Kick-off memo: walking excavator, 8.5 t class

Contractors who clear torrents, build forest roads and secure steep banks keep asking us for a machine that works where a tracked excavator slides or tips. We will build a walking excavator: a legged digger with a driver on board that steps over obstacles and levels itself. Plan for 60 machines a year.

What it must do:
- Lift 1,000 kg at the tool, 5 m from the slew axis, in any direction once its stance is set. Dig 2.5 m below the ground it stands on. Slew without limit.
- Work with the cab level on slopes of 15 degrees, facing along or across them, and climb such a slope with its load.
- Lift each of its supports in turn to step over rocks and logs.
- Drive itself along a track at 8 km/h.
- Shape banks and ditches at any angle without moving the machine.
- Change attachments from the seat. Customers own S50 tools: two 50 mm pins, 430 mm apart, between lugs 270 mm apart.

Limits:
- Ready to work, no more than 9.5 t.
- For transport, no wider than 2.55 m and no higher than 3.0 m.
- 24 V electrical system.

Safety:
- It must hold its position with the engine stopped, or after a hose fails.
- One emergency stop halts all motion.
- The cab must protect the driver in a roll-over, to ISO 12117-2, and have a second way out if the door is blocked.

Conditions: mud, running water, falling stones and brushwood, far from a workshop. The driver greases the machine with a hand gun, so every joint must be within reach of it.

Processes and suppliers are open. Please come back with a layout, the loads behind it, and a plain list of what is met, what isn't and what still needs testing.

---

**Loads that govern**

With 1 t on the tool the machine weighs 9.5 t, or 93 kN. When it steps, two diagonal supports can carry nearly everything, so I size each leg for 50 kN. That is for an even split; what a leg carries with the load at 5 m right over it must still be worked out. Climbing 15 degrees takes 93 × sin 15 = 24 kN.

**How it stands and walks**

1. *Four legs, each with a driven, steered wheel.* Two wheels and two claw feet would be simpler. But two wheels carrying half the weight need a grip of 2 × tan 15 = 0.54, too much for wet soil; four need 0.27. Each wheel must give 24 × 0.585 / 4 = 3.5 kN m. The bought hub drive is rated at 5.5. Shafts would have to pass three joints, so the motors sit in the hubs.

2. *Three joints per leg: splay, lift, steer.* Lift runs from 22 degrees up to 45 down. Used from 12 up, where the leg still clears the slewing body, to 45 down, it moves the axle through 1.47 m. That levels the cab on about 21 degrees lengthwise, and about 17 across with the legs splayed.

3. *The lift cylinder lies in the leg's open top,* away from rocks. Its 125 mm bore pushes with 344 kN at 280 bar.

| Leg | Needed at 50 kN | Available |
|---|---|---|
| Level | 78 kN m | 120 |
| 45 degrees down | 60 kN m | 67 |

That is with the wheel straight. Steered fully in, it stands further out: a level leg then needs 98, which is there, but 45 degrees down it needs 79, which isn't. Such a leg may carry only 43 kN.

4. *Legs are welded boxes.* The wheel stands 530 mm beside the leg and twists it with 50 × 0.53 = 26.5 kN m. Sides and roof are therefore 15 mm thick, and the roof runs on in two prongs beside the cylinder's opening.

5. *Splay pins are 70 mm.* With the wheel steered fully in, its load acts 2.22 m from the pin, and the bushes' middles are 286 mm apart: 50 × 2.22 / 0.286 = 388 kN, or 79 MPa on a 70 × 70 mm bush before its grooves and 92 with them, which the bronze must still be shown to bear. With the chassis lying along the slope and three wheels holding, a leg sees 8 kN × 2.22 m = 18 kN m. The 80 mm splay cylinder pulls with 19 at its worst end. A wheel that takes over 8.6 kN would need a larger bore, so the wheels' true shares have to be calculated.

6. *Steering* has a 63 mm cylinder. It pushes with at least 14 kN m but pulls with only 8.5 at full toe-in, so a heavily loaded wheel is steered while rolling. The tyre would meet its leg at 11 degrees of toe-out, so the inner legs splay as well in a turn.

**Reaching 5 m and still working close**

7. *Telescopic dipper with 1 m of stroke.* A fixed dipper of the same reach would be 2.6 m long. With 1.0 m of tool it needs its pin 3.6 m up to stand upright beside the machine; with the legs level and the dipper upright, the boom can hold that pin no higher than 3.1 m.

8. *Inner dipper:* a 200 mm box with 15 mm flanges and 10 mm webs, section modulus about 596 cm³. The dipper cylinder's whole digging moment, 98 kN m, gives 164 MPa. Even its full pull, which swings the dipper outward with up to 313 × 0.373 = 117 kN m, gives 196. S355 yields at 355; the fatigue life of the welds is yet to be calculated. It slides on shimmed bronze pads, 580 mm apart when run out.

9. *Boom cylinder, 140 mm, 431 kN.* The load needs 9.81 × 4.6 = 45 kN m, and the arm's weight about as much again. The lowest boom angle that still reaches 5 m, with the bucket turned to face outward, is about 24 degrees down; the lever there is 0.25 m. Excavators are rated at 87% of their hydraulic lift (ISO 10567), so 45 / 0.87 + 45 = 97 is needed. A 130 mm bore would give 92; this one gives 107. It would load seats of 40 mm, as the lift, dipper and bucket cylinders' pins have, with 90 MPa; its own are 45 mm long, which keeps them under 80. The splay cylinder's 20 mm lugs see 88, and must be thickened or shown to bear it.

10. *Dipper cylinder, 135/63.* At full reach it pulls with 313 kN on 0.209 m, or 66 kN m. Load and arm need about 45 with the boom low, and just over 50 at 5 m with it high. There the load's share is 9.81 × 3.4 = 33, so as a rated load 33 / 0.87 + 20 = 58 is needed; a 125 mm bore would give 54. The main valve limits the push to 184 bar, which holds the digging moment to 98 kN m.

11. *Tiltrotator.* A fixed bucket would need the whole machine moved for each bank angle. A helical actuator tilts 45 degrees each way: 1 t at the teeth needs 9.81 × 0.86 × sin 45 = 6 kN m of its 9. With the bucket turned through 90 degrees the teeth also stand 0.36 m to the side, and the load alone can need 8.5, so full load at full tilt isn't shown there: the tool's own weight must be added, and a stronger actuator fitted if the sum passes 9. A self-locking worm drive turns the tool endlessly, and a hydraulic wedge locks the S50 pins.

**Turning the upper body**

12. A four-point ball ring with 64 inner teeth of module 10 meets a 12-tooth pinion. The drive gives 40.5 kN m. If the chassis leans 15 degrees, the load needs 9.81 × 5 × sin 15 = 12.7, and about 23 with the arm.

13. A rotary joint with a slip ring takes oil, 24 V and CAN down to the chassis valves, so slewing has no end.

**Power, and holding still without it**

14. A 70 kW diesel drives a work pump, a closed-circuit travel pump and a small gear pump. The work pump could take 190 l/min × 280 bar = 89 kW, so it has a torque limiter, which holds its displacement back under load.

15. Every leg and arm cylinder has a holding valve on its base port, with a pipe on to the rod side's ports. It locks both sides, as the outstretched dipper hangs on its cylinder's rod side. The bucket cylinder's valve sits further forward, where its hoses arrive, with a steel pipe to each side. Wheels and slew have spring-applied brakes. The emergency stop cuts the valve coils' supply: spools centre and brakes close.

**Hoses through moving joints**

16. The wheel drives' hoses run inside the legs, with a bow behind each knuckle for splay and a sag for lift and steering; the steering cylinders' hoses pass along the legs' inner sides. Eight arm hoses lie in one row round the boom's foot, with two cables on top, between two clamps. The bucket's and the tool's four hoses then run behind steel shields and loop across to the inner dipper.

**The cab**

17. Two bent hoops of 60 × 4 mm square tube carry the cab. An M20 bolt ties each of its four feet to the frame through the rubber, to keep it on in a roll-over. The right pane can be broken as the second way out. A raised boom stands close beside it, and then the windscreen must serve.

**Making it, at 60 a year**

- Chassis, legs, upper frame, arm and bucket: laser- or plasma-cut S355 plate, bent where needed and welded. The plates of legs and knuckles are S700. Castings would need patterns for some 240 legs a year and fix the shape early. The bucket's sides and cutting edge are wear steel.
- Bearing seats are bored after welding; the seats of slewing ring and wheel drives are faced after it. Welding distortion then doesn't reach the joints.
- Pins: 42CrMo4, turned, induction-hardened and ground. Each head has a flat against a welded stop, so only the greased bushes run.
- Rims: two spun S235 halves, welded.
- Body covers: thermoformed ASA, which needs only one raised tool each. Fuel tank: rotation-moulded HDPE.
- Bought: cylinders, wheel and slew drives, ring, rotary joint, engine, pumps, valves, cooler, tilt actuator, rotator, coupler, tyres, glass and seat.

**Putting it together**

1. Weld, bore and paint the frames; press in the bushes.
2. Fit valves and controller under the chassis's top deck.
3. Build each leg complete with knuckle, lift cylinder, carrier and drive.
4. Pin in the splay cylinders, then the legs; bolt on the wheels.
5. Fit rotary joint, slewing ring, upper frame and slew drive.
6. Add valve, tanks, batteries and engine with pumps.
7. Pin on boom, dipper and tool; then fit cooler and cab.
8. Lay and clamp the hoses, fill, bleed and test; fit the covers last.

Service: the lift cylinder's lower eye is greased through a hole in the leg's roof. A plugged hatch reaches the ring's inner screws, one at a time as the body turns. The ring's two grease nipples face forward, under the body's front edge; the body is turned between shots. The boom cylinder's foot pin comes out through a 100 mm port in the cab's side.

**Check against the brief**

| Target | Verdict |
|---|---|
| 9.5 t | Met by estimate: 8.5 t; to be weighed |
| 1 t at 5 m, all round | Hydraulic lift met by estimate, at 87%: the boom's cylinder gives 107 kN m where 97 is needed, the dipper's 66 where 58 is. To the side the legs must be splayed; tucked in, it would tip. The rated load may also be no more than 75% of the tipping load (ISO 10567), a sum still missing. Tipping test to come |
| Dig 2.5 m | Met: 3.1 m, legs level, front legs splayed |
| Cab level at 15° | Met: about 21° along, 17° across |
| Climb 15° loaded | Torque met: 3.5 kN m of 5.5 a wheel, which leaves 13 kN for rolling resistance; soft ground and grip to be tested |
| Lift each support | Height met: from a level leg the axle rises 0.57 m, or 0.32 m if the body is to slew over it. Balance on the other three has yet to be calculated; the most loaded downhill wheel needs the bucket on the ground as a fifth foot |
| 8 km/h | Met by the drive's rating, 9.9; to be tested |
| Any bank angle; S50 from the seat | Met; but no oil supply reaches the coupler for powered tools; whether customers need one must be asked |
| 2.55 m wide, 3.0 m high | Met: about 2.35 and 2.66 m, with the boom lowered |
| Slew without limit | Met while no leg is raised beyond 12 degrees |
| 24 V | Met |
| Holds without power or after a hose fails; emergency stop | Valves, brakes and stop provided; to be tested |
| Roll-over, ISO 12117-2 | To be tested |
| Second way out | Met, by right pane or windscreen |
| Greasing by hand gun | Nipples provided on pins and pads, and on the outer faces of slewing ring and rotator; access to be tested |
| Mud, water, falling stones, brushwood | Not shown: the cab's 4 mm roof and its glass must be calculated and tested against stones (ISO 10262), and the wading depth asked of the buyer |

Weak spots:
- **The legs are highly stressed.** At 50 kN on one wheel I estimate 400 to 445 MPa at the edges of the roof's recess, the leg's neck and the knuckle's ear. S355 would yield there; S700 leaves a factor of 700 / 445 = 1.57. But welds last no longer in stronger steel, so a leg must still pass a fatigue test. Before that, I must work out the welds' life, and the stress with the wheel steered fully in, which bends a level leg by a quarter more; plates that fall short must be thickened.
- The arm can reach the front legs and, with the bucket tilted, the cab. A leg raised beyond 12 degrees blocks the slew. Only the controller can prevent these collisions, and its limits aren't in the model yet: they must be set from its stopping distances and proved before release, or the ranges narrowed. As a blow to the cab can kill, the position sensors are doubled, and a pair that disagrees cuts the coils' supply, which the driver may restore only to creep out of danger.
- Bucket torque falls from 61 kN m at best to 19 fully curled.
- Nothing yet keeps the machine from tipping when it lifts to the side with its legs tucked in, or raises a loaded downhill wheel without the fifth foot. Only the controller can: doubled pressure sensors in the lift cylinders show it each wheel's load, and it must stop arm, slew or leg in time, also before a leg that is 45 degrees down and steered fully in passes its 43 kN. How early it must stop them is still to be found.

**It can still tip over**

The model that follows has the wheel-load sensors, but not the controller's limits. The tipping test must set those against tipping. That test holds up its release, as do those of the limits against collisions, of the cab in a roll-over and of the legs' welds.

design.py (build123d, millimetres) builds the pieces and their assembly, and ends with product, the parts list, where each made piece names the folder of its shop programs. Its other words: bodies: what moves as one, the first standing still; joins: how the copies of a body hold; joints: a tree, each at 0 in the pose drawn; stops: copies that meet at the end of a range; loops: pins that close a linkage; couples: gears, screws, belts and cables; cables: drawn only; order: each copy with the way it comes from, and how far; show: about six seconds of the product at work; bends: pressed aside as the other moves; digs: goes into the ground; yearly: how many are made in a year; spec: the ratings, loads, sizes and flows of such a product; drives: what moves each axis; tools: tool points with their payload. Part 1 of 7:

FILE: design.py
"""Walking excavator of the 8.5 t class: four legs with driven, steered wheels, a slewing upper body
a boom with a telescopic dipper, and a bucket on a tiltrotator. Millimetres and degrees."""

import math
from collections import defaultdict, namedtuple
from contextlib import contextmanager
from functools import cache
from itertools import accumulate

from build123d import *


X, Y, Z = Vector(1, 0, 0), Vector(0, 1, 0), Vector(0, 0, 1)
Lobe = namedtuple("Lobe", "x y r")  # in an outline: the edge runs round this circle
# forks: the gaps at its two pins; spare: tube beyond the stroke; valve: from the fixed pin to the holding valve; base: the diameter of a slimmer foot
Ram = namedtuple("Ram", "bore rod tube pin forks closed stroke spare valve base", defaults=[150, 190, None])


def polar(r, angle, about=(0, 0)):
    return about[0] + r * math.cos(math.radians(angle)), about[1] + r * math.sin(math.radians(angle))


def turned(u, v, angle, about=(0, 0)):
    """The point (u, v) of a frame that stands at about, turned by angle."""
    return polar(v, angle + 90, polar(u, angle, about))


def circle_of(d, count, start=0):
    return [polar(d / 2, start + k * 360 / count) for k in range(count)]


def corners_of(x, y, about=(0, 0)):
    return [(about[0] + i * x, about[1] + j * y) for i in (-1, 1) for j in (-1, 1)]


# ---------------------------------------------------------------- sizes

# Plate
SLAB, THICK, WALL, WEB, GUARD_T, SKIN_T = 30, 20, 12, 10, 6, 3
WELD_PLAY = 0.2  # a boss in its cut hole
JIG_HOLE = 6.6  # such holes set a plate in the welding jig, and hold it down while it is bored, faced or chamfered
EDGE_BREAK, EDGE_BRUSH = 0.4, 0.3  # cut edges that hands meet are chamfered on the gantry, or brushed by hand; small plates are tumbled
LAND = 10  # a side plate stands this far past the strips between, for the fillet weld

# Pins, bushes and bosses. The two bosses of a fork are welded on a mandrel, with a spacer between them, and all are bored after welding.
MAIN_PIN, HEAVY_PIN, RAM_PIN, SMALL_PIN = 70, 60, 50, 40
PIN_PLAY, END_PLAY = 0.1, 0.5
PIN_HEAD, PIN_HEAD_T, PIN_TAIL = 7, 8, 8  # the head's step and thickness; the pin's end past a circlip's face
PIN_THREAD, PIN_THREAD_DEPTH, CAP_T = 16, 32, 10
PIN_FLAT, PIN_STOP = 1, (12, 36, 8)  # the head's flat lies this far outside the journal, against a welded stop
BUSH_WALL, BUSH_FLANGE, BUSH_FLANGE_T, BUSH_GRIP, BUSH_PLAY = 5, 15, 4, 0.06, 0.1  # a bush is as long as its pin is thick, and closes by its grip
SEAT_SPARE, NIPPLE_THREAD, EYE_NIPPLE, GREASE_WAY = 2, 9, 17, 5
GREASE_GROOVE = (5, 1)  # width and depth
DIRT_SEAL, SEAL_SQUEEZE, SEAL_STRETCH, WIPER_SEAL_T = 5, 0.7, 0.021, 4  # a dirt seal's radial width, how far its lip is pressed back, and its stretch on its seat
MAIN_BOSS, HEAVY_BOSS, RAM_BOSS, POST_BOSS = 110, 100, 90, 120
SEAT_L, BOOM_SEAT_L = 40, 45  # each seat of a cylinder's or the linkage's pin, and of the boom cylinder's two: under 80 MPa
CIRCLIP = {40: (37.5, 1.75, 1.85), 60: (57, 2, 2.15)}  # DIN 471: groove, ring, groove's width
HEX_HEAD = {6: (10, 4), 8: (13, 5.3), 10: (16, 6.4), 12: (18, 7.5), 16: (24, 10), 20: (30, 12.5)}  # ISO 4017
CLEAR = {3: 3.4, 4: 4.5, 6: 6.6, 8: 9, 10: 11, 12: 13.5, 16: 17.5, 20: 22}  # ISO 273, medium

# Chassis: origin on the slew axis, on the slewing ring's seat; x to the rear, y to the right
CHASSIS_MID, SPLAY_X, SPLAY_Y = 265, 315, 630  # the splay pins stand about the middle
DECK_UNDER, FLOOR_TOP = -150, -515  # the room between the two decks
DECK_EAR, DECK_END, DECK_NOSE = 95, 675, 290
CORE_Y, CORE_END, BULKHEAD_X = 256, 650, 640
COLLAR_D, SEAT_D, SEAT_BORE, WELL_D = 790, 820, 660, 320
SEAT_PLATE, SEAT_RIM, SEAT_PLAY = 40, 3, 0.4  # the seat is faced after welding, and leaves a rim that centres the ring
HATCH_X, HATCH = 370, (400, 380)
HATCH_BOLTS = [(HATCH_X + i * 150, j * 220) for i in (-1, 0, 1) for j in (-1, 1)]
POST_Y, POST_L = 700, 270
GUARD_Y, GUARD_L, GUARD_TOP, GUARD_KNEE, GUARD_BOTTOM, GUARD_LEAN = 900, 690, 0, -240, -525, 12
GUARD_BOLTS = [(i * 80, z) for i in (-1, 1) for z in (-300, -420)]
STEP = (95, -115, 290, 140)  # the foot hole: middle, width, height
STEP_BOLTS = [(-180, -150), (220, -215)]
BRACKET_W, BRACKET_H, BRACKET_Z = 250, 180, -360
ANCHOR_X, ANCHOR_OUT = 545, 75  # the splay cylinders' fixed pins
HOSE_HOLE, GROMMET_D, CORE_HOSE_X, COIL_L = 70, 80, 100, 45
CHASSIS_BOX, BELLY_DRAIN = (HATCH_X, 100), 25
HUB_AT, SENSOR_HUB, HUB_FEET, HUB_PITCH = (HATCH_X, 212), (160, 40, 25), [(-90, 0), (90, 0)], 34

# Slewing ring
RING_D, RING_RACE, RING_H, RING_STEP = 920, 800, 80, 10
RING_MODULE, RING_TEETH, PINION_TEETH, TOOTH_SHIFT, BACKLASH = 10, 64, 12, 0.5, 0.8
INNER_CIRCLE, OUTER_CIRCLE, RING_BOLTS = 740, 870, 30
SWIVEL_D, SWIVEL_CIRCLE, SPOOL_D, SPOOL_TOP = 190, 240, 110, 300

# Knuckle: origin on the splay axis, level with the lift pin; x along the leg, y outward
LIFT_Z, LIFT_X = -420, 230
EAR, EAR_R, EAR_ROOT = (190, 380), 66, (240, 215, 80)  # the cheek is widened under the ear, for the cylinder's push
EAR_BLEND = (130, 45)  # where the ear's back comes down to the top web, and its radius there
CHEEK_Y, KNUCKLE_R = 72, 96
KNUCKLE_WEB_X = 80  # here each web butts on a step in the cheeks; its tongue runs on between them to under the ear
KNUCKLE_WEBS = (-65, 240)
SPLAY_LEVER = (-65, -210)
SPLAY_BOSS_L = DECK_UNDER - FLOOR_TOP - 2 * (BUSH_FLANGE_T + END_PLAY)
DECK_BOSS_L = SLAB + 12

# Leg: origin on the lift pin
LEG_IN, LEG_TOP, LEG_BACK, LEG_LOBE = 198, 290, 100, 85
LEG_SIDE_T = LEG_ROOF_T = 15  # the wheel twists the leg where its top is open
LEG_NECK = (130, 100)  # the height at which the side's back edge turns toward the eye, and its radius there
LEG_OUT = LEG_IN + 2 * LEG_SIDE_T
AXLE, CRANK = (1560, 150), 15  # where kingpin and wheel axis cross; the kingpin's lean
LEG_BEND, LEG_OPENING = 900, 690
PRONG_X, PRONG_W = 200, 15  # the roof runs out in a prong on each side of the cylinder, so that its welds end where the stress is low
RECESS_TAPER, RECESS_R = (400, 1000), 50  # where the recess between the prongs begins to narrow, with its radius there; its round end
GREASE_HOLE, GREASE_HOLE_AT, LEG_DRAIN, LEG_DRAIN_AT = 50, 110, 25, 90  # down the roof from its bend; up the floor from its low point
LEG_RAM = (960, 60)
FORK_GAP, FORK_L, FORK_FREE = 302, 330, 150
EYE_BOSS_L = 32
LASHING_X, LASHING_R = 660, 35

# Wheel carrier: origin where kingpin and wheel axis cross
CARRIER_WEB, CARRIER_R, CARRIER_D, CARRIER_T = 120, 90, 424, 25
DRIVE_SEAT_Y, DRIVE_SEAT_D, DRIVE_SEAT_DEPTH = 360, 380, 3  # the seat is faced and its pilot milled after welding
STEER_LEVER, STEER_ANCHOR = (65, -189), 790
DRIVE_CIRCLE, DRIVE_BOLTS, MOTOR_D, MOTOR_BACK = 340, 12, 190, 150

# Wheel: 600/50-22.5 tyre; flange to ISO 4107, 10 holes on 335, pilot 281
WHEEL_Y, TYRE_R, TYRE_W, LUG_H, LUGS = 530, 585, 600, 45, 18
RIM_T, BEAD_R, RIM_W, RIM_FLANGE, BEAD_TAPER = 6, 571.5 / 2, 508, 12.7, 15  # ETRTO 20.00 x 22.5 drop-centre rim, for tubeless beads
RIM_R = BEAD_R + RIM_FLANGE
BEAD_GRIP = 2
WHEEL_CIRCLE, WHEEL_BOLTS, HUB_D, HUB_OUT = 335, 10, 280, 170
RIM_DISH = [(205, 0), (250, 60)]
RIM_BEND, RIM_RIBS = 15, 5

# Ranges, from the leg in line with the chassis: outward, downward, toe-in. The tyre runs close beside its leg, which it would meet at 11 degrees of toe-out;
# so the machine steers by splaying its inner legs as well. Each range is the joint's own: the arm can reach the front legs and, with the bucket tilted, the cab,
# and a leg that is raised by more than 12 degrees stands in the slewing upper body's way. The controller, which reads every axis, stops the arm short of legs
# and cab, stops the slew short of such a leg, and raises no leg further while the upper body is over it.
SPLAY_RANGE, LIFT_RANGE, STEER_RANGE = (-10, 45), (-22, 45), (-9, 52)
STANCE = {"front left": (-1, -1, -9, 0, -7), "front right": (-1, 1, -9, -7, -7), "rear left": (1, -1, 2, 29, 25), "rear right": (1, 1, 40, None, 25)}

# Controllers: two driver boards in a sealed box
BOX, BOX_WALL, BOX_FOOT = (360, 120, 60), 4, 5
BOARD, BOARD_T, BOARD_Z, BOARDS_X = (150, 90), 1.6, 12, (-79, 79)
BOARD_PLUGS, PLUG_H = {"supply": (-65, 23), "CAN": (-58.5, -26.5), "coils 1 to 6": (29, 32), "coils 7 to 12": (29, -32)}, 10
BOARD_HOLES, BOX_FEET, LID_SCREWS = corners_of(70, 40), corners_of(150, 69), corners_of(171, 51)

# Upper frame: the chassis's origin, turned by the slew
SLEW = -6
BASE_Z, BASE_T, BASE_FRONT, BASE_REAR, BASE_Y = RING_STEP + RING_H, 25, -690, 720, 936
RING_PLATE_D, RING_HATCH, RING_HATCH_D = 990, (-INNER_CIRCLE / 2, 0), 50  # the inner ring's screws are retightened through the hatch
BASE_TOP = BASE_Z + BASE_T
TAIL_Z, TAIL_FRONT, SLOPE_END, SKIRT_FRONT = 248, 470, 900, -30  # the tail's floor, and the slope up to it
TAIL_TOP = TAIL_Z + WALL
ARM_Y, ARM_IN = 220, 221  # the arm's middle; the gap between the cheeks, and inside the dipper
FOOT, BOOM_RAM_FOOT = (-400, 640), (-625, 290)
SLEW_CENTRES = RING_MODULE * (RING_TEETH - PINION_TEETH) / 2
PINION_AT, SLEW_SPIGOT = (math.sqrt(SLEW_CENTRES ** 2 - ARM_Y ** 2), ARM_Y), 160  # between the cheeks
MOUNT_D, MOUNT_H = 70, 30
ENGINE_AT, CRANKSHAFT_Z, FLYWHEEL_X = (-50, 640), 325, 390
PUMPS = {"Travel pump": (250, 110, 181, 16), "Work pump": (250, 100, 181, 16), "Gear pump": (110, 55, 146, 12)}  # length, radius, SAE C and B bolt spacing, bolt
COOLER_AT, VALVE_AT, BATTERY_AT, UPPER_BOX, FUSES_AT = (-552, 630), (660, 220), (1000, 330), (700, 820), (960, 660)
CLEANER_AT, INTAKE_D, INTAKE_AT = (580, 930), 80, (490, 835)  # its foot on the engine wall, x and z; its duct, and where that passes the cooler's baffle, y and z
EXHAUST_AT, CAN_R, CAN_ENDS, CAN_Z, STACK_X, STACK_D = (610, 255), 105, (505, 825), 965, 765, 70  # it hangs under the bulkhead's lid
HEAT_SHIELD, HEAT_VENT = (125, 830), (770, 990)  # the shield's side and floor, y and z; where cooling air comes in through the engine wall, x and z
MAIN_VALVE, SECTION, VALVE_PORT_Y = (150, 140), 45, 32  # an upright stack, with its ports forward
SECTIONS = ("pilot", "legs", "winch", "boom", "inlet", "slew", "tool", "bucket", "telescope", "dipper", "hammer")  # from the bottom; those for winch and hammer are plugged
VALVE_FOOT, VALVE_END = 10, 25
TIE_X, TIE_H, TIE_HOLE_Z = -345, 330, 280  # the plate between the cheeks
COOLER, COOLER_CORNER, FAN_D = (110, 470, 640), 110, 460  # 1.9 m3/s at 11 m/s through the fan
BAFFLE_BOLTS = [(-200, 622), (100, 622), (218, 490), (218, 100)]  # y and z on the cooler's front
OIL_TANK, OIL_TANK_AT = (470, 460, 660), (775, -180)  # 140 l
FILTER_X, SUCTION_AT, SUCTION_D, DRAIN_AT, DRAIN_D = 160, (115, 70), 76, (-80, 22), 22  # from the tank's middle and its floor; the filter stands behind the cab's shelf
FUEL_TANK, FUEL_TANK_AT, FUEL_WALL = (370, 420, 700), (785, -665), 6  # 95 l
FUEL_CLAMP_AT, FILLER_AT, FILLER_H, FILLER_HATCH = (FUEL_TANK_AT[0], -740), (900, -645), 110, 90  # the filler stands behind the shelf, with its cap in a hole in the cover
BATTERY, TIE_SPAN, CHOCK_H = (278, 175, 190), 410, 60  # EN 50342 size L3

# Covers: a skin at SKIN_R round these corners (x, y, z); the tail's plan is repeated with -y
SKIN_R, COVER_T, HOOD_T, COVER_BOTTOM, SEAM = 110, 4, 4.5, 266, 6
TAIL_PLAN = [(1010, 840), (1125, 700), (1190, 520), (1205, 200)]
TAIL_LEVELS = [(200, -170), (540, 0), (680, 0)]  # height, and how far the plan lies forward there
TAIL_CROWN = [(860, -840, 968), (975, -700, 972), (1040, -520, 978), (1055, -200, 982), (1055, 200, 982), (1040, 520, 968), (800, -500, 992), (800, 340, 992), (-420, 340, 992), (-420, 560, 978), (-420, -500, 992), (-420, -840, 968)]
HOOD_NOSE = [(-780, 200, 200), (-760, 600, 200), (-540, 840, 200), (-780, 200, 620), (-760, 600, 620), (-540, 840, 620), (-400, 840, 790), (940, 840, 790), (-780, -840, 200), (-780, -840, 620)]
LEFT_SEAM, HOOD_SEAM, TAIL_COVER_X = -560, 386, 850
COVER_EDGE, COVER_LEAN, COVER_DRAFT = (240, 310), 20, 3  # the left cover's front edge
COVER_LOCKS, HOOD_LOCK = [(480, 390), (960, 590)], (-470, 390)
TAIL_LOCKS, TAIL_GRIP, GRIP_WASHER_T = [(-150, 610), (100, 610)], (-350, 930), 2  # y and z
LOUVRE, LOUVRE_BANKS, LOUVRE_ROWS = (364, 65), [(-217, 570), (177, 570)], [90 * k for k in range(-2, 3)]  # the cooling air's outlets
LOUVRES = [(x, z + up) for x, z in LOUVRE_BANKS for up in LOUVRE_ROWS]
INLET_D, INLET_PITCH, INLET_Z = 70, 85, (335, 420, 505, 590)  # its inlets, in the hood's nose
GRILLE_T, GRILLE_SLOT, GRILLE_PITCH, GRILLE_LAP = 1.5, (112, 8), (118, 11), 8  # ISO 13857: 8 mm slots need 20 mm behind them
GRILLE_JIG = corners_of(150, 135)  # behind the bars between the louvres
LOCK_SLOT_W, LOCK_SLIDE = 12, 6  # a cover is fixed at its first stud, and slides this far each way on the others as it warms and cools
LOOSE_LOCK = 14  # the tail cover's studs stand so close that a wide hole will do
HOOD_RESTS, STUD_OUT = [(-410, 1092), (700, 1088)], 20  # unlocked, each cover hangs on its studs and leans on a rest
BEARER_X, BEARER = 1003, [(-320, 1088.5), (-450, 1086.5), (-545, 1084), (-610, 1080.5)]  # the rest of the other two covers, y and z

# Cab
TUBE, TUBE_WALL, HOOP_R, FLOOR_T = 60, 4, 180, 5
CAB_MID, CAB_W, CAB_FLOOR = -515, 830, BASE_TOP + MOUNT_H + FLOOR_T
CAB_FEET_X, CAB_FOOT_Y, CAB_FOOT = (-645, 50), 295, (95, 60, 120)  # the foot plate's two ends from its hole, and its width
CAB_RUBBER, CAB_SPIGOT, CAB_SLEEVE, REBOUND_H = 100, 60, (40, 8), 20  # the sleeve bears the bolt's 172 kN at 215 MPa
HOOP = [(-770, CAB_FLOOR), (-770, 890), (-465, 1625), (590, 1680), (812, 1122)]
PILLAR_X, POST_X, SILL_END, WAIST_Z = 75, 140, 170, 1140
DOOR = [(-375, 305), (70, 305), (70, 1622), (-468, 1594), (-758, 890)]
DOOR_T, DOOR_FRAME, PANE_T, PANE_LAP, SEAL_T, SEAL_FREE = 5, 55, 5, 15, 8, 11
DOOR_TUBE, DOOR_TUBE_R, LATCH_GAP = (25, 2), 65, 45  # a frame on the door's inside, open so far to each side of the latch
HEADER_LAP, HEADER_GAP = 25, 0.2  # a screen laps so far on the plate above it; that plate's gap to the hoops' rounded corners
BELT, BELT_W = [(-800, 950), (100, 1075)], 70  # the bar across the door
QUARTER = [(135, 1165), (745, 1165), (565, 1625), (135, 1605)]  # the rear side window
DOOR_HINGES, DOOR_SWING, HINGE_D = (480, 1090, 1500), 170, 18
DOOR_STOP, DOOR_HANDLE = (390, 1030), (-660, 860)
ROOF_T, VISOR_X, SPOILER = 4, -650, [(920, 1690), (960, 1590), (715, 1480)]
CROWN, CROWN_X, CROWN_T = (1040, 750, 55), 70, 3
MIRROR_AT, MIRROR_FOOT, MIRROR_D = (-865, -495, 770), (-715, 740), 110
PIN_PORT = 100  # in the cab's right side, in line with the boom cylinder's foot pin
SEAT_X, CONSOLE_Y, PEDALS_X = -150, 295, -610
FOLD_AT, FOLD_RANGE = (-5, 540), (0, 85)  # the left console's hinge: x, and over the floor
SIDE_CAP, ROOF_LUGS = (-635, 200), corners_of(525, 405, (695, 0))  # the lugs: along the roof from the visor's edge, and across

# Boom: origin on the foot pin, x toward the dipper's pin, z toward its back
BOOM_L, BOOM_IN, BOOM_BELLY, BOOM_LOBE = 2010, 176, -107, 90
BOOM_BACK = [(500, 195), (1080, 220), (1585, 135)]
BOOM_LUG, BOOM_HUMP = (1345, -170), (800, 370)
SHIELD = [(680, -55, 30), (1050, -75, 300), (1440, 0, 50), (1530, 100, 40), (1330, 235, 150), (1020, 255, 40), (860, 100, 200)]
SHIELD_POSTS, SHIELD_GAP = [(800, -20), (1090, 170), (1400, 20)], 70
POST_D, POST_THREAD = 30, 28
BOOM_RANGE, BOOM_UP = (-30, 79), 62
# The arm's hoses lie in one row round the boom's foot, between a clamp on the upper frame and one on the boom: (diameter, across, up)
LANES = {"dipper": (26, 14.5, 0), "telescope": (20, 39.5, 0), "bucket": (26, 66, 0), "tool": (26, 94, 0)}  # one of each on both sides
CABLE_LANES = [(7, -47, 18), (7, -57, 18)]
HOSE_CLAMP, CLAMP_BOLT_Y, STAY_T = (40, 256, 50), 118, 12
FRAME_CLAMP, BOOM_STAY_X = (330, 640), 300
BELLY_RISE, BAFFLE_H = 15, 265  # room for the cylinder when the boom is right down

# Dipper: origin on its pin, x along the telescope
DIPPER_Z, DIPPER_TAIL, DIPPER_MOUTH, DIPPER_LUG = 242, -660, 1160, (-368, 62)
SLIDER, SLIDER_WALL, SLIDER_FLANGE, SLIDER_FROM, SLIDER_TO = 200, 10, 15, -530, 1280  # a welded box, whose webs stand square under its flanges' edges
PAD_D, PAD_T, PAD_SHIM, PAD_KEY = 120, 8, 1.5, 50  # pads on shims, each keyed by a spigot or a plug; round ones at the sides
FLANGE_PAD = (100, ARM_IN - 2)  # those that take the digging load reach over both webs, and can't turn between the dipper's sides
END_WINDOW, END_COVER, END_BOLTS = (160, 160), (210, 200), corners_of(94, 70)  # the way to the telescope's valve
PAD_WEAR, PLUG_FLANGE, PLUG_SCREWS = 3, (100, 6), [(0, -38), (0, 38)]  # a pad wears this much before steel is bared
GREASE_PIPE, PIPE_D = [(-560, 150), (-400, 175), (-310, 290), (-200, 295), (500, 295), (970, 310)], 12
SHORT_PIPE_END = (-180, 140)
SADDLE_T, SADDLE_TOP, SADDLE_PAD_X = 25, 520, -40  # it bears the bucket cylinder
TELESCOPE_PIN, SLIDER_PIN_X = (-580, 275), 1230
SADDLE_TAIL, SADDLE_PIN, ROCKER_PIN, BUCKET_PIN = -325, (115, 505), (1355, 255), (1600, 235)
HOSE_GUIDES = [(275, 560), (300, 190)]
DIPPER_RANGE, DIPPER_BEND = (32, 144), 87

# Bucket linkage and tiltrotator: origin on the bucket pin, x along the tilt axis
ROCKER_L, LINK_L, HANGER_L, HANGER_LEAD = 370, 340, 210, 10
LINK_PIN = polar(HANGER_L, HANGER_LEAD)
NOSE_BOSS_L = 260
TILT_X, TILT_Z, TILT_L, TILT_R, TILT_TOP = 200, -175, 260, 95, -80
YOKE_DROP, ROTATOR_D, ROTATOR_H = 120, 380, 90
COUPLER_PINS, COUPLER_W, COUPLER_DROP = 430, 270, 65  # S50: 50 mm pins, 430 apart, 270 wide
COUPLER_TOP, COUPLER_CHEEK, WEDGE, WEDGE_STROKE = 25, 30, (120, 22), 60
BUCKET_RANGE, BUCKET_OPEN, TILT_RANGE, TILT, ROTATION = (-45, 115), 52, (-45, 45), -24, 90

# Bucket: origin between its pins
BUCKET_W, BUCKET_TOP = 600, -80
BEAMS_X, GUSSETS_X, BUCKET_GUSSET = (-220, 150), (-150, 150), (110, 55)  # a beam lies under each end of the lugs
SHELL = [(-270, BUCKET_TOP), (270, BUCKET_TOP, 80), (290, -450, 230), (-130, -520)]
EDGE_L, EDGE_BEVEL, TEETH, BUCKET_BEAM = 150, 30, 4, (80, 6)

# Cylinders, for 280 bar. Each end is a bushed cross tube that fills its fork, so that the pin is loaded close to its seats.
EYE_PLAY, SMALL_FORK, EAR_FORK, LINK_FORK, SLIDER_FORK = 2, 42, 2 * CHEEK_Y - THICK, 152, 104
LEG_RAM_FORK = LEG_OUT + 2 * LAND - 2 * SEAT_L
SPLAY_RAM = Ram(80, 40, 95, SMALL_PIN, (SMALL_FORK, SMALL_FORK), 755, 220)
LIFT_RAM = Ram(125, 63, 145, HEAVY_PIN, (EAR_FORK, LEG_RAM_FORK), 900, 380, 225, valve=335, base=112)  # 344 kN: 120 kN m with the leg level, 89 at 29 degrees down and 67 at 45
STEER_RAM = Ram(63, 40, 76, SMALL_PIN, (SMALL_FORK, SMALL_FORK), 680, 230)
BOOM_RAM = Ram(140, 70, 160, HEAVY_PIN, (ARM_IN, BOOM_IN), 970, 685)
DIPPER_RAM = Ram(135, 63, 155, RAM_PIN, (BOOM_IN, ARM_IN), 930, 640)  # sized for its pull at full reach; the main valve limits its push to 184 bar
TELESCOPE_RAM = Ram(70, 50, 82, SMALL_PIN, (ARM_IN, SLIDER_FORK), 1810, 1000, 500, valve=45)  # sized against buckling; the main valve limits its push to 225 bar
BUCKET_RAM = Ram(110, 56, 130, RAM_PIN, (SLIDER, LINK_FORK), 1075, 490, valve=680)  # its valve sits where its hoses arrive
RAM_BASE, RAM_PISTON, RAM_GLAND, RAM_NECK = 25, 55, 70, {SMALL_PIN: 68, RAM_PIN: 58, HEAVY_PIN: 62}
RAM_VALVE, PORT_Y = (90, 76, 36), 21  # the holding valve; its two ports stand far enough apart for their union nuts


# ---------------------------------------------------------------- materials

STEEL, MILD, WEAR, ALLOY, BRONZE = "structural steel S355", "mild steel S235", "wear steel 450 HB", "alloy steel 42CrMo4", "phosphor bronze"
STRONG = "structural steel S700"  # for the plates of legs and knuckles
GREY, BLACK, YELLOW, OCHRE, BLUE = "#3b3f45 paint", "#17191d paint", "#e0ac12 paint", "#dc9c10 paint", "#1c48b8 plastic"
ZINC, GLASS = "zinc steel", "clear"
PIECES = {}


def title(maker):
    return maker.__name__.removeprefix("make_").replace("_", " ").capitalize()


def made(material, finish, **more):
    """Lists make_<piece> as a piece that the shop makes."""
    def listed(maker):
        PIECES[title(maker)] = {"folder": maker.__name__.removeprefix("make_"), "material": material, "finish": finish, **more}
        return cache(maker)
    return listed


def bought(what, material=None, finish=None, kg=None, **more):
    """Lists make_<piece> as a standard part or a unit that is sold as such."""
    def listed(maker):
        PIECES[title(maker)] = {"bought": what, **({"material": material, "finish": finish, "grams": kg * 1000} if material else {}), **more}
        return cache(maker)
    return listed


def tapped(d, places, way, depth):
    """The tapped holes of a bought unit."""
    pitch = {3: 0.5, 4: 0.7, 6: 1, 8: 1.25, 10: 1.5, 12: 1.75, 16: 2, 20: 2.5, 22: 1}[d]
    return [{"male": False, "d": d, "pitch": pitch, "from": list(at), "to": list(Vector(at) + way * depth)} for at in places]


def tapped_feet(feet):
    return [Plane((x, y, 0), z_dir=-Z) for x, y in feet]


def at_height(points, z):
    return [(x, y, z) for x, y in points]


# ---------------------------------------------------------------- sketches


def tangent(p, r, q, s):
    """The way of the line that leaves one circle and meets the next, with both on its left."""
    return (q - p).normalized().rotate(Axis.Z, math.degrees(math.asin((r - s) / (q - p).length)))


def outline(*corners):
    """A face inside corners that run anticlockwise: (x, y) is sharp, (x, y, r) is rounded, and a Lobe is run round."""
    circles, sharp = [], [(Vector(*c[:2]), c.r if isinstance(c, Lobe) else 0) for c in corners]
    for k, corner in enumerate(corners):
        at, r = sharp[k]
        if not r and len(corner) > 2 and corner[2]:
            a, b = -tangent(*sharp[k - 1], at, 0), tangent(at, 0, *sharp[(k + 1) % len(sharp)])
            at, r = at + (a + b) * (corner[2] / abs(a.cross(b).Z)), math.copysign(corner[2], b.cross(a).Z)
        circles.append((at, r))
    runs = []
    for (p, r), (q, s) in zip(circles, circles[1:] + circles[:1]):
        way = tangent(p, r, q, s)
        runs.append((p + way.cross(Z) * r, q + way.cross(Z) * s, way))
    edges = []
    for (start, end, way), (onward, _, _) in zip(runs, runs[1:] + runs[:1]):
        edges.append(Edge.make_line(start, end))
        if (onward - end).length > 1e-6:
            edges.append(Edge.make_tangent_arc(end, way, onward))
    return Face(Wire(edges))


def beside(path, gap):
    """The line that runs gap to the left of a path."""
    points = [Vector(*p[:2]) for p in path]
    lefts = [Z.cross(b - a).normalized() for a, b in zip(points, points[1:])]
    return [tuple(p + (m + n) * (gap / (1 + m.dot(n))))[:2] for p, m, n in zip(points, lefts[:1] + lefts, lefts + lefts[-1:])]


def inset(corners, gap, r=0):
    """The corners of an anticlockwise outline, gap further in, and rounded."""
    return [(*p, r) for p in beside([corners[-1], *corners, corners[0]], gap)[1:-1]]


def strip(path, t, radius):
    """The section of a bent strip, t thick about its path. A point's third number is an inner radius of its own."""
    sides = []
    for side in (-1, 1):
        line = beside(path, side * t / 2)
        for k in range(1, len(path) - 1):
            a, b, c = (Vector(*p[:2]) for p in path[k - 1:k + 2])
            line[k] += ((path[k][2] if len(path[k]) > 2 else radius) + t * (side * (b - a).cross(c - b).Z < 0),)
        sides.append(line)
    return outline(*sides[0], *reversed(sides[1]))


def rectangle(x0, x1, y0, y1, r=0):
    return outline((x0, y0, r), (x1, y0, r), (x1, y1, r), (x0, y1, r))


def half_section(*corners):
    """The section of a round piece, (radius, height), to be revolved about z."""
    return Plane.XZ * outline(*corners)


def gear_outline(teeth, tip, root, thinner):
    """Involute teeth of the ring's module and shift, 20 degrees, with a tooth on +x; tip and root in modules from the pitch circle."""
    pitch, pressure = RING_MODULE * teeth / 2, math.radians(20)
    base = pitch * math.cos(pressure)
    involute = lambda a: math.tan(a) - a
    half = lambda r: math.degrees(((math.pi + 4 * TOOTH_SHIFT * math.tan(pressure)) * RING_MODULE - 2 * thinner) / (4 * pitch) + involute(pressure) - involute(math.acos(min(base / r, 1))))
    low, high = pitch - root * RING_MODULE, pitch + tip * RING_MODULE
    flank = [max(low, base) + (high - max(low, base)) * k / 2 for k in range(3)]
    edges = []
    for k in range(teeth):
        mid, step = k * 360 / teeth, 360 / teeth
        rise, fall = [polar(r, mid - half(r)) for r in flank], [polar(r, mid + half(r)) for r in reversed(flank)]
        floor = [polar(low, mid + half(low)), polar(low, mid + step - half(low))]
        edges += [Edge.make_three_point_arc(*rise), Edge.make_line(rise[-1], fall[0]), Edge.make_three_point_arc(*fall), Edge.make_line(*floor)]
        if low < base:
            edges += [Edge.make_line(fall[-1], floor[0]), Edge.make_line(floor[1], polar(base, mid + step - half(base)))]
    return Face(Wire(edges))


def brushed(sheet, t):
    """A sheet, t thick, that is bent, limp or has no hold for the gantry's screws: its cut edges are broken by hand, with a brush, on the flat blank. Round holes are passed over."""
    def sharp(edge):
        first, second = (face.normal_at(edge @ 0.5) for face in part.faces() if any(edge.is_same(e) for e in face.edges()))
        return abs(first.dot(second)) < 0.5

    with BuildPart() as part:
        add(sheet)
        chamfer([e for e in part.edges() if not e.is_closed and abs(e.length - t) > 0.01 and sharp(e)], EDGE_BRUSH)
    return part.part


def cranked(u, w):
    """A place on the leg's cranked end: u along it from the kingpin, w up the kingpin."""
    return turned(u, w, CRANK, AXLE)


BASE = (Align.CENTER, Align.CENTER, Align.MIN)
HUNG = (Align.CENTER, Align.CENTER, Align.MAX)

# ---------------------------------------------------------------- pins, bushes and bosses


def boss(outside, bore, length):
    """A plain boss about z, from 0 to length; it is bored after welding."""
    with BuildPart() as part:
        Cylinder(outside / 2, length, align=BASE)
        Hole(bore / 2)
        chamfer(part.edges().filter_by(GeomType.CIRCLE), 1)
    return part.part


def bushed_boss(outside, pin, length):
    """A tube about z, from its middle, with a bush seat at each end and a grease room between, whose nipple points along x."""
    with BuildPart() as part:
        Cylinder(outside / 2, length)
        Hole((pin + BUSH_WALL) / 2)
        with Locations(*[Plane(way * length / 2, z_dir=way) for way in (Z, -Z)]):
            Hole(pin / 2 + BUSH_WALL, pin + SEAT_SPARE)
        chamfer([e for e in part.edges().filter_by(GeomType.CIRCLE) if abs(e.arc_center.Z) > length / 2 - 1], 1)
        with Locations(Plane(X * outside / 2, z_dir=X)):
            Hole(6 / 2, NIPPLE_THREAD)
            Hole(GREASE_WAY / 2, outside / 2)
    return part.part


def ring_grooves(pin):
    """Where a bush's ring grooves lie along z."""
    return -EYE_NIPPLE, -(EYE_NIPPLE + pin) / 2


def bush(pin):
    """Flanged; the flange lies on z = 0 and the sleeve points to -z. A long groove, on the +x side, leads the grease to the ring grooves and on to the flange."""
    bore, seat, flange = (pin + BUSH_PLAY) / 2, pin / 2 + BUSH_WALL + BUSH_GRIP / 2, pin / 2 + BUSH_FLANGE
    width, depth = GREASE_GROOVE
    with BuildPart() as part:
        revolve(half_section((bore, 1 - pin), (bore + 1, -pin), (seat - 1, -pin), (seat, 2 - pin), (seat, 0), (flange, 0),
                             (flange, BUSH_FLANGE_T), (bore + 1, BUSH_FLANGE_T), (bore, BUSH_FLANGE_T - 1)), Axis.Z)
        with Locations(*[(0, 0, z) for z in ring_grooves(pin)]):
            Cylinder(bore + depth, width, mode=Mode.SUBTRACT)
        extrude(rectangle(0, bore + depth + 0.5, -width / 2, width / 2), pin, both=True, mode=Mode.SUBTRACT)
    return part.part


def dirt_seal(pin):
    """Round a bush's flange, with its back on the boss, z = 0. Its lip runs on the fork, and lets spent grease out but no grit in."""
    r, gap = pin / 2 + BUSH_FLANGE, BUSH_FLANGE_T + END_PLAY
    bore, out, tip = r * (1 - SEAL_STRETCH), r + DIRT_SEAL - 1, gap + SEAL_SQUEEZE
    with BuildPart() as part:
        revolve(half_section((bore, 0), (out, 0), (out, 2), (r + 1.5, 2.5), (out, tip - 1), (out - 0.5, tip), (bore, 3)), Axis.Z)
    return part.part


def pin_blank(d, length):
    """The head lies on z = 0, with its flat toward +x, and the journal points to -z."""
    journal, head = (d - PIN_PLAY) / 2, d / 2 + PIN_HEAD
    with BuildPart() as part:
        revolve(half_section((0, -length), (journal - 2, -length), (journal, 2 - length), (journal, 0), (head, 0), (head, PIN_HEAD_T - 2), (head - 2, PIN_HEAD_T), (0, PIN_HEAD_T)), Axis.Z)
        split(bisect_by=Plane.YZ.offset(d / 2 + PIN_FLAT), keep=Keep.BOTTOM)
    return part.part


def capped_pin(d, grip):
    """As long as its fork is wide: the cap is bolted tight on the pin's end, and can't pinch the fork."""
    with BuildPart() as part:
        add(pin_blank(d, grip))
        with Locations(Plane((0, 0, -grip), z_dir=-Z)):
            Hole(PIN_THREAD / 2, PIN_THREAD_DEPTH)
    return part.part


def clipped_pin(d, grip):
    groove, _, width = CIRCLIP[d]
    with BuildPart() as part:
        add(pin_blank(d, grip + END_PLAY + PIN_TAIL))
        revolve(Plane.XZ * rectangle(groove / 2, d, -grip - END_PLAY - width, -grip - END_PLAY), Axis.Z, mode=Mode.SUBTRACT)
    return part.part


def pin_cap(d):
    with BuildPart() as part:
        Cylinder(d / 2 + 10, CAP_T)
        Hole(CLEAR[PIN_THREAD] / 2)
    return part.part


def circlip(d):
    groove, t, _ = CIRCLIP[d]
    with BuildPart() as part:
        with BuildSketch():
            Circle(groove / 2 + d / 8)
            Circle(groove / 2, mode=Mode.SUBTRACT)
            Rectangle(6, d, align=(Align.CENTER, Align.MAX), mode=Mode.SUBTRACT)
        extrude(amount=t)
    return part.part


def hollow_section(length, size=TUBE, wall=TUBE_WALL, start=0, end=0):
    """Square tube along x from 0; a mitre moves its end by tan(angle) * y."""
    with BuildPart() as part:
        extrude(Plane.YZ.offset(-size) * tube_section(size, wall), length + 2 * size)
        split(bisect_by=Plane((0, 0, 0), z_dir=X.rotate(Axis.Z, -start)))
        split(bisect_by=Plane((length, 0, 0), z_dir=-X.rotate(Axis.Z, -end)))
    return part.part


def tube_section(size, wall):
    with BuildSketch() as section:
        RectangleRounded(size, size, 2 * wall)
        RectangleRounded(size - 2 * wall, size - 2 * wall, wall, mode=Mode.SUBTRACT)
    return section.sketch


def hex_bolt(d, length):
    flats, head = HEX_HEAD[d]
    with BuildPart() as part:
        with BuildSketch():
            RegularPolygon(flats / 2, 6, major_radius=False)
        extrude(amount=head)
        Cylinder(d / 2, length, align=HUNG)
    return part.part


def cap_screw(d, length):
    head, key = {3: (5.5, 2.5), 4: (7, 3), 6: (10, 5), 8: (13, 6), 12: (18, 10), 16: (24, 14)}[d]  # ISO 4762
    with BuildPart() as part:
        Cylinder(head / 2, d, align=BASE)
        Cylinder(d / 2, length, align=HUNG)
        with BuildSketch(Plane.XY.offset(d)):
            RegularPolygon(key / 2, 6, major_radius=False)
        extrude(amount=-d / 2, mode=Mode.SUBTRACT)
    return part.part


@made(BRONZE, "bronze")
def make_main_bush():
    return bush(MAIN_PIN)


@bought("axial lip seal (V-ring) for a 100 mm seat, 5.2 high", "rubber NBR", "black rubber", 0.005)
def make_main_seal():
    return dirt_seal(MAIN_PIN)


@made(STEEL, ZINC)
def make_main_pin_cap():
    return pin_cap(MAIN_PIN)


@made(STEEL, GREY)
def make_pin_stop():
    """It keeps a pin from turning in its fork, so that only the greased bushes run."""
    with BuildPart() as part:
        Box(*PIN_STOP, align=BASE)
    return part.part


@made(STEEL, YELLOW, folder="pin_stop")
def make_arm_pin_stop():
    return make_pin_stop()


@made(STEEL, BLACK, folder="pin_stop")
def make_tool_pin_stop():
    return make_pin_stop()


@bought("shaft circlip DIN 471 40 x 1.75, groove 37.5 x 1.85", "spring steel", "blackened spring steel", 0.006, flexible=True)
def make_small_circlip():
    return circlip(SMALL_PIN)


@bought("shaft circlip DIN 471 60 x 2, groove 57 x 2.15", "spring steel", "blackened spring steel", 0.013, flexible=True)
def make_large_circlip():
    return circlip(HEAVY_PIN)


@bought("rubber grommet for an 80 mm hole in 20 mm plate, 70 mm bore", "rubber EPDM", "black rubber", 0.05)
def make_hose_grommet():
    bore, neck_r, lip, half = HOSE_HOLE / 2, GROMMET_D / 2 + 0.5, GROMMET_D / 2 + 5, THICK / 2
    with BuildPart() as part:
        revolve(half_section((bore, -half - 3), (lip, -half - 3), (lip, -half), (neck_r, -half), (neck_r, half), (lip, half), (lip, half + 3), (bore, half + 3)), Axis.Z)
    return part.part


@bought("grease nipple DIN 71412 A M6", "steel", ZINC, 0.003, threads=[{"male": True, "d": 6, "pitch": 1, "from": [0, 0, 0], "to": [0, 0, -6]}])
def make_grease_nipple():
    with BuildPart() as part:
        revolve(half_section((0, -6), (3, -6), (3, 0), (2.4, 0), (2.4, 6), (3.25, 7.5), (2, 10.5), (0, 10.5)), Axis.Z)
        with BuildSketch():
            RegularPolygon(7 / 2, 6, major_radius=False)
        extrude(amount=3)
    return part.part


# The bolts are of grade 8.8, those of the tiltrotator, the wheel drives, the slew and the cab 10.9, and all go in with medium-strength thread lock.
@bought("ISO4017 M16x35")
def make_pin_bolt():
    return hex_bolt(16, 35)


@bought("ISO4017 M12x25")
def make_guard_bolt():
    return hex_bolt(12, 25)


# ---------------------------------------------------------------- cylinders
# Both parts lie along x from the fixed pin, drawn closed; the pins lie along y and the valve faces +z.


def neck(ram):
    return RAM_NECK[ram.pin]


def gland_face(ram):
    return min(ram.closed - neck(ram) - 14, neck(ram) + RAM_BASE + RAM_PISTON + ram.stroke + RAM_GLAND + ram.spare)


def chamber(ram):
    """From and to, along x."""
    end = gland_face(ram) - RAM_GLAND
    return end - ram.stroke - RAM_PISTON, end


def ram_eye(ram, x, way, fork, nipple=None):
    """nipple: the way that its grease nipple faces, if not away from the cylinder."""
    reach, nipple = neck(ram) + 4, nipple or -X * way
    with BuildPart() as eye:
        with Locations(Plane(X * x, x_dir=X, z_dir=Y)):
            Cylinder(ram.pin * 0.9, fork - EYE_PLAY)
            with Locations((way * reach / 2, 0)):
                Box(reach, ram.rod, min(fork - EYE_PLAY, ram.pin + 10))
            Hole(ram.pin / 2)
        with Locations(Plane(X * x + nipple * ram.pin * 0.9, z_dir=-nipple)):  # sunk out of harm's way
            Cylinder(9, 2 * 10, mode=Mode.SUBTRACT)
            with Locations((0, 0, 1)):
                Cylinder(3.25, 10, align=BASE)
    return eye.part


def ram_barrel(ram, nipple=None):
    front, r, (length, width, height) = gland_face(ram), ram.tube / 2, RAM_VALVE
    low, high = chamber(ram)
    foot = (ram.base or ram.tube) / 2
    step = [(low - RAM_BASE, r), (low - RAM_BASE - 12, foot)] if ram.base else []
    with BuildPart() as part:
        revolve(outline((neck(ram), 0), (low, 0), (low, ram.bore / 2), (high, ram.bore / 2), (high, ram.rod / 2 + 0.05), (front, ram.rod / 2 + 0.05), (front, r - 2),
                        (front - 6, r + 4), (high, r + 4), (high - 4, r), *step, (neck(ram) + 12, foot), (neck(ram), foot - 12)), Axis.X)
        add(ram_eye(ram, 0, 1, ram.forks[0], nipple))
        with Locations((ram.valve, 0, r + 14)):
            Box(length, width, height)  # the holding valve, on the base port
        with Locations((high - 25, 0, r + 9)):
            Box(30, width, 26)  # the rod side's ports
        start = ram.valve
        if start > high / 2:  # so far along, it has a pipe to the base side too
            start = low - RAM_BASE / 2
            with Locations((start, 0, r + 9)):
                Box(30, width, 26)  # the base side's port
        with BuildSketch(Plane.YZ.offset(start)):
            with Locations((0, r + 12)):
                Circle(7)
        extrude(amount=high - 25 - start)  # its pipe
    return part.part


def ram_rod(ram, nipple=None):
    low, _ = chamber(ram)
    end, piston = ram.closed - neck(ram), ram.bore / 2 - 0.05
    with BuildPart() as part:
        revolve(outline((low, 0), (end, 0), (end, ram.rod / 2), (low + RAM_PISTON, ram.rod / 2), (low + RAM_PISTON, piston), (low, piston)), Axis.X)
        add(ram_eye(ram, ram.closed, -1, ram.forks[1], nipple))
    return part.part


def ram_unit(ram):
    """The pressures in a lift cylinder show its wheel's load."""
    load = ", and two pressure sensors on each side" if ram == LIFT_RAM else ""
    return f"hydraulic cylinder {ram.bore}/{ram.rod} x {ram.stroke}, 280 bar, with greased, sealed bushes, holding valve that locks both sides, and two position sensors{load}"


def barrel_of(ram, kg):
    return bought(ram_unit(ram), "steel", BLACK, kg)


def rod_of(ram, kg):
    return bought(ram_unit(ram), "steel, hard chromed", "chrome", kg)


# ---------------------------------------------------------------- chassis
# Every plate lies about its own z = 0.

SEAT_T, SEAT_JIG = SEAT_PLATE - SEAT_RIM, circle_of(INNER_CIRCLE, RING_BOLTS // 3, 540 / RING_BOLTS)
CORE_H, COLLAR_H, COLLAR_SEAM = DECK_UNDER - FLOOR_TOP, -SEAT_T - DECK_UNDER - SLAB, 1
SPLAY_PINS = corners_of(SPLAY_X, SPLAY_Y, (CHASSIS_MID, 0))
SWIVEL_BOLTS, TORQUE_BOLT = circle_of(SWIVEL_CIRCLE, 4, 45), (100, 0)
CHASSIS_VALVE, CHASSIS_VALVE_AT, VALVE_HOLES, VALVE_FLANGE = (300, 100, 250), (HATCH_X, -85), corners_of(168, 35), 10  # it hangs under the top deck
VALVE_BOLTS = [(CHASSIS_VALVE_AT[0] + x, CHASSIS_VALVE_AT[1] + y) for x, y in VALVE_HOLES]


def deck_outline():
    half = [(-DECK_END, -DECK_NOSE, 40), (-SPLAY_X - 200, -330, 60), (-SPLAY_X - DECK_EAR, -470, 80), Lobe(-SPLAY_X, -SPLAY_Y, DECK_EAR),
            Lobe(SPLAY_X, -SPLAY_Y, DECK_EAR), (SPLAY_X + DECK_EAR, -470, 80), (SPLAY_X + 200, -330, 60), (DECK_END, -DECK_NOSE, 40)]
    whole = half + [Lobe(-c[0], -c[1], c[2]) if isinstance(c, Lobe) else (-c[0], -c[1], c[2]) for c in half]
    return Pos(CHASSIS_MID, 0) * outline(*whole)


@made(STEEL, GREY)
def make_top_deck():
    with BuildPart() as part:
        extrude(deck_outline(), SLAB / 2, both=True)
        Hole(WELL_D / 2)
        with Locations(*SPLAY_PINS):
            Hole((POST_BOSS + WELD_PLAY) / 2)
        with Locations(Pos(0, 0, -SLAB / 2)):
            with Locations(*tapped_feet(VALVE_BOLTS)):
                Hole(12 / 2, 22)
            for at, places in ((CHASSIS_BOX, BOX_FEET), (HUB_AT, HUB_FEET)):
                with Locations(Pos(at)), Locations(*tapped_feet(places)):
                    Hole(6 / 2, 16)
    return part.part


@made(STEEL, GREY)
def make_bottom_deck():
    with BuildPart() as part:
        extrude(deck_outline(), SLAB / 2, both=True)
        extrude(Pos(HATCH_X, 0) * rectangle(-HATCH[0] / 2, HATCH[0] / 2, -HATCH[1] / 2, HATCH[1] / 2, 20), SLAB, both=True, mode=Mode.SUBTRACT)
        with Locations(*SPLAY_PINS):
            Hole((POST_BOSS + WELD_PLAY) / 2)
        with Locations(*HATCH_BOLTS):
            Hole(12 / 2)
        with Locations(Pos(0, 0, -SLAB / 2)), Locations(*tapped_feet(SWIVEL_BOLTS)):
            CounterSinkHole(12 / 2, 12 / 2 + EDGE_BREAK, counter_sink_angle=90)  # their mouths lie open under the machine
    return part.part


@made(STEEL, GREY)
def make_chassis_side():
    with BuildPart() as part:
        Box(2 * CORE_END, CORE_H, THICK)
        with GridLocations(2 * CORE_HOSE_X, 0, 2, 1):
            Hole(GROMMET_D / 2)
    return part.part


@made(STEEL, GREY)
def make_chassis_wall():
    with BuildPart() as part:
        Box(2 * CORE_Y - THICK, CORE_H, WALL)
    return part.part


@made(STEEL, GREY)
def make_side_post():
    with BuildPart() as part:
        Box(POST_L, CORE_H, WALL)
    return part.part


@made(STEEL, GREY)
def make_deck_boss():
    return boss(POST_BOSS, MAIN_PIN, DECK_BOSS_L)


@made(STEEL, GREY)
def make_anchor_lug():
    """Takes the fixed eye of a splay or steering cylinder; the pin stands at the origin."""
    with BuildPart() as part:
        extrude(outline((-65, -ANCHOR_OUT), (65, -ANCHOR_OUT), Lobe(0, 0, 45)), THICK / 2, both=True)
        Hole(SMALL_PIN / 2)
    return part.part


@made(STEEL, GREY)
def make_ring_collar():
    with BuildPart() as part:
        with BuildSketch():
            Circle(COLLAR_D / 2)
            Circle(COLLAR_D / 2 - WALL, mode=Mode.SUBTRACT)
            Rectangle(COLLAR_D, COLLAR_SEAM, align=(Align.MIN, Align.CENTER), mode=Mode.SUBTRACT)
        extrude(amount=COLLAR_H / 2, both=True)
    return part.part


@made(STEEL, GREY)
def make_ring_seat():
    """Its faced seat lies on z = 0."""
    with BuildPart() as part:
        with Locations((0, 0, SEAT_RIM)):
            Cylinder(SEAT_D / 2, SEAT_PLATE, align=HUNG)
        Cylinder((RING_RACE + SEAT_PLAY) / 2, SEAT_RIM, align=BASE, mode=Mode.SUBTRACT)
        Hole(SEAT_BORE / 2)
        with PolarLocations(INNER_CIRCLE / 2, RING_BOLTS):
            Hole(16 / 2)
        with Locations(*SEAT_JIG):
            Hole(JIG_HOLE / 2)
    return part.part


@cache
def guard_bracket_blank():
    out = GUARD_Y - GUARD_T - POST_Y - WALL
    half = (BRACKET_W - WALL) / 2
    with BuildPart() as part:
        extrude(strip([(-half, 0), (-half, out), (half, out), (half, 0)], WALL, 2 * WALL), BRACKET_H / 2, both=True)
        with Locations(*[Plane((x, out, z - BRACKET_Z), z_dir=Y) for x, z in GUARD_BOLTS]):
            Hole(12 / 2)
    return part.part


@made(STEEL, GREY)
def make_guard_bracket():
    return brushed(guard_bracket_blank(), WALL)


GUARD_UPPER = Plane((0, GUARD_T / 2, GUARD_KNEE), x_dir=X, z_dir=(-Y).rotate(Axis.X, -GUARD_LEAN))  # the middle of the guard's leaning part
STEP_HOLES = [(x, z - GUARD_KNEE) for x, z in STEP_BOLTS]

@cache
def side_guard_blank():
    """Its outer face lies on y = 0; heights are the chassis's."""
    top = (GUARD_T / 2 + (GUARD_TOP - GUARD_KNEE) * math.tan(math.radians(GUARD_LEAN)), GUARD_TOP)
    x, z, w, h = STEP
    with BuildPart() as part:
        extrude(Plane.YZ * strip([(GUARD_T / 2, GUARD_BOTTOM), (GUARD_T / 2, GUARD_KNEE), top], GUARD_T, 2 * GUARD_T), GUARD_L / 2, both=True)
        with BuildSketch(GUARD_UPPER):
            with Locations((x, z - GUARD_KNEE)):
                RectangleRounded(w, h, 12)
            with Locations(*STEP_HOLES):
                Circle(CLEAR[12] / 2)
        extrude(amount=2 * GUARD_T, both=True, mode=Mode.SUBTRACT)
        with BuildSketch(Plane.XZ):
            with Locations(*[(i * GUARD_L / 2, GUARD_BOTTOM) for i in (-1, 1)]):
                Rectangle(90, 90, rotation=45)
            with Locations(*GUARD_BOLTS):
                Circle(CLEAR[12] / 2)
        extrude(amount=2 * GUARD_T, both=True, mode=Mode.SUBTRACT)
    return part.part


@made(STEEL, "#565d66 paint")
def make_side_guard():
    return brushed(side_guard_blank(), GUARD_T)


@made(STEEL, GREY)
def make_step_bar():
    """Behind the guard, it widens the foot hole's sill."""
    (u, v), (end, _) = STEP_HOLES
    left, sill = STEP[0] - STEP[2] / 2, STEP[1] - STEP[3] / 2 - GUARD_KNEE
    with BuildPart() as part:
        extrude(outline(Lobe(u, v, 22), (left - 60, 5, 20), (end + 25, 5, 10), (end + 25, sill, 10), (left - 50, sill, 20)), WALL / 2, both=True)
        with Locations(*STEP_HOLES):
            Hole(12 / 2)
    return part.part


SUNK_HEAD, SUNK_HEAD_T = 26.9, 7.44  # ISO 10642 M12


@made(STEEL, GREY)
def make_belly_plate():
    """Only a cover; its +z face looks at the ground."""
    with BuildPart() as part:
        extrude(Pos(HATCH_X, 0) * rectangle(-230, 230, -245, 245, 20), WALL / 2, both=True)
        with Locations(*at_height(HATCH_BOLTS, WALL / 2)):
            CounterSinkHole(CLEAR[12] / 2, SUNK_HEAD / 2, counter_sink_angle=90)
        with Locations((HATCH_X, 0)):
            Hole(BELLY_DRAIN / 2)
    return part.part


@bought("ISO10642 M12x30")
def make_belly_screw():
    with BuildPart() as part:
        revolve(half_section((0, -30), (6, -30), (6, -SUNK_HEAD_T), (6 + SUNK_HEAD_T, 0), (0, 0)), Axis.Z)
        with BuildSketch():
            RegularPolygon(8 / 2, 6, major_radius=False)
        extrude(amount=-4.3, mode=Mode.SUBTRACT)
    return part.part


@bought("chassis valve block, 12 proportional sections with flow divider, 24 V coils", "steel", "blackened steel", 55)
def make_chassis_valve():
    with BuildPart() as part:
        Box(2 * VALVE_HOLES[-1][0] + 30, CHASSIS_VALVE[1], VALVE_FLANGE, align=BASE)
        with Locations(*VALVE_HOLES):
            Hole(CLEAR[12] / 2)
        Box(*CHASSIS_VALVE, align=BASE)
        with Locations(Plane.XZ * Pos(0, 90)), GridLocations(48, 60, 6, 2):
            Cylinder(19, CHASSIS_VALVE[1] + 2 * COIL_L)  # coils
    return part.part


SWIVEL = "rotary joint, 8 ways, with slip ring and two angle sensors"


@bought(SWIVEL, "cast iron", BLACK, 42)
def make_swivel_housing():
    with BuildPart() as part:
        revolve(half_section((0, 0), (SWIVEL_CIRCLE / 2 + 20, 0), (SWIVEL_CIRCLE / 2 + 20, 10), (SWIVEL_D / 2, 10), (SWIVEL_D / 2, 420), (SPOOL_D / 2 + 0.05, 420), (SPOOL_D / 2 + 0.05, 60), (0, 60)), Axis.Z)
        with Locations(*SWIVEL_BOLTS):
            Hole(CLEAR[12] / 2)
    return part.part


TORQUE_ARM_TOP, TORQUE_BUSH, TORQUE_CORE = RING_H - 2, (44, 25), 26
TORQUE_UNIT = "rubber-metal bush 44 x 25, bonded on a core with an M16 thread"


@bought(SWIVEL, "steel", "steel", 22)
def make_swivel_spool():
    with BuildPart() as part:
        with Locations((0, 0, SPOOL_TOP - FLOOR_TOP)):
            Cylinder(SPOOL_D / 2, SPOOL_TOP - FLOOR_TOP - 60.5, align=HUNG)
        extrude(Pos(0, 0, TORQUE_ARM_TOP - FLOOR_TOP) * outline(Lobe(0, 0, 40), Lobe(*TORQUE_BOLT, 32)), TORQUE_BUSH[1], dir=-Z)  # the torque arm
        with Locations(TORQUE_BOLT):
            Hole(TORQUE_BUSH[0] / 2)
    return part.part


@bought(TORQUE_UNIT, "rubber NR", "black rubber", 0.03)
def make_torque_bush():
    """It turns the spool with the upper body, and lets it find its own axis."""
    with BuildPart() as part:
        Cylinder(TORQUE_BUSH[0] / 2 + 0.3, TORQUE_BUSH[1], align=BASE)
        Hole(TORQUE_CORE / 2)
    return part.part


TORQUE_CORE_L = BASE_TOP - SLAB - TORQUE_ARM_TOP + TORQUE_BUSH[1]


@bought(TORQUE_UNIT, "steel", ZINC, 0.08, threads=tapped(16, [(0, 0, TORQUE_CORE_L)], -Z, TORQUE_CORE_L))
def make_torque_core():
    with BuildPart() as part:
        Cylinder(TORQUE_CORE / 2, TORQUE_CORE_L, align=BASE)
        Hole(16 / 2)
    return part.part


@bought("ISO4017 M16x60")
def make_torque_bolt():
    return hex_bolt(16, 60)


RING = "four-point ball slewing ring 920, hardened inner teeth module 10, with seals and two grease nipples on its outer face"


@bought(RING, ALLOY, "blackened steel", 100)
def make_inner_ring():
    with BuildPart() as part:
        Cylinder(RING_RACE / 2 - 0.1, RING_H, align=BASE)
        extrude(gear_outline(RING_TEETH, 1.25 + TOOTH_SHIFT, 0.9 - TOOTH_SHIFT, -BACKLASH / 2), RING_H, dir=Z, mode=Mode.SUBTRACT)
        with Locations((0, 0, RING_H)), PolarLocations(INNER_CIRCLE / 2, RING_BOLTS):
            CounterBoreHole(CLEAR[16] / 2, 13, 18)
    return part.part


@bought(RING, ALLOY, BLACK, 95)
def make_outer_ring():
    with BuildPart() as part:
        with Locations((0, 0, RING_STEP)):
            Cylinder(RING_D / 2, RING_H, align=BASE)
        Hole(RING_RACE / 2)
        with PolarLocations(OUTER_CIRCLE / 2, RING_BOLTS):
            Hole(CLEAR[16] / 2)
        with Locations(*[Plane((*polar(RING_D / 2 - 1, a), RING_STEP + RING_H / 2), z_dir=polar(1, a)) for a in (174, 186)]):
            Cylinder(3.25, 11, align=BASE)  # grease nipples, between the bolts
    return part.part


@bought("ISO4762 M16x90")
def make_inner_ring_screw():
    return cap_screw(16, 90)


@bought("ISO4017 M16x100")
def make_outer_ring_bolt():
    return hex_bolt(16, 100)


# ---------------------------------------------------------------- knuckle

CHEEK_OUT = CHEEK_Y + THICK / 2
LIFT_BOSS_L = LEG_IN - 2 * (BUSH_FLANGE_T + END_PLAY)
WEB_SHOULDER = [(EAR[0], EAR_FORK / 2), (KNUCKLE_WEB_X, EAR_FORK / 2), (KNUCKLE_WEB_X, KNUCKLE_R)]
WEB_FRONT = [*((x, -y) for x, y in reversed(WEB_SHOULDER)), *WEB_SHOULDER]


@made(STEEL, GREY)
def make_splay_boss():
    return bushed_boss(POST_BOSS, MAIN_PIN, SPLAY_BOSS_L)


@made(STRONG, GREY)
def make_knuckle_web():
    with BuildPart() as part:
        extrude(outline(*WEB_FRONT, Lobe(0, 0, KNUCKLE_R)), THICK / 2, both=True)
        Hole((POST_BOSS + WELD_PLAY) / 2)
    return part.part


@made(STRONG, GREY)
def make_lever_web():
    with BuildPart() as part:
        extrude(outline(*WEB_FRONT, Lobe(0, 0, KNUCKLE_R), Lobe(*SPLAY_LEVER, 45)), THICK / 2, both=True)
        Hole((POST_BOSS + WELD_PLAY) / 2)
        with Locations(SPLAY_LEVER):
            Hole(SMALL_PIN / 2)
        with Locations((140, 20), (0, -120)):
            Hole(JIG_HOLE / 2)
    return part.part
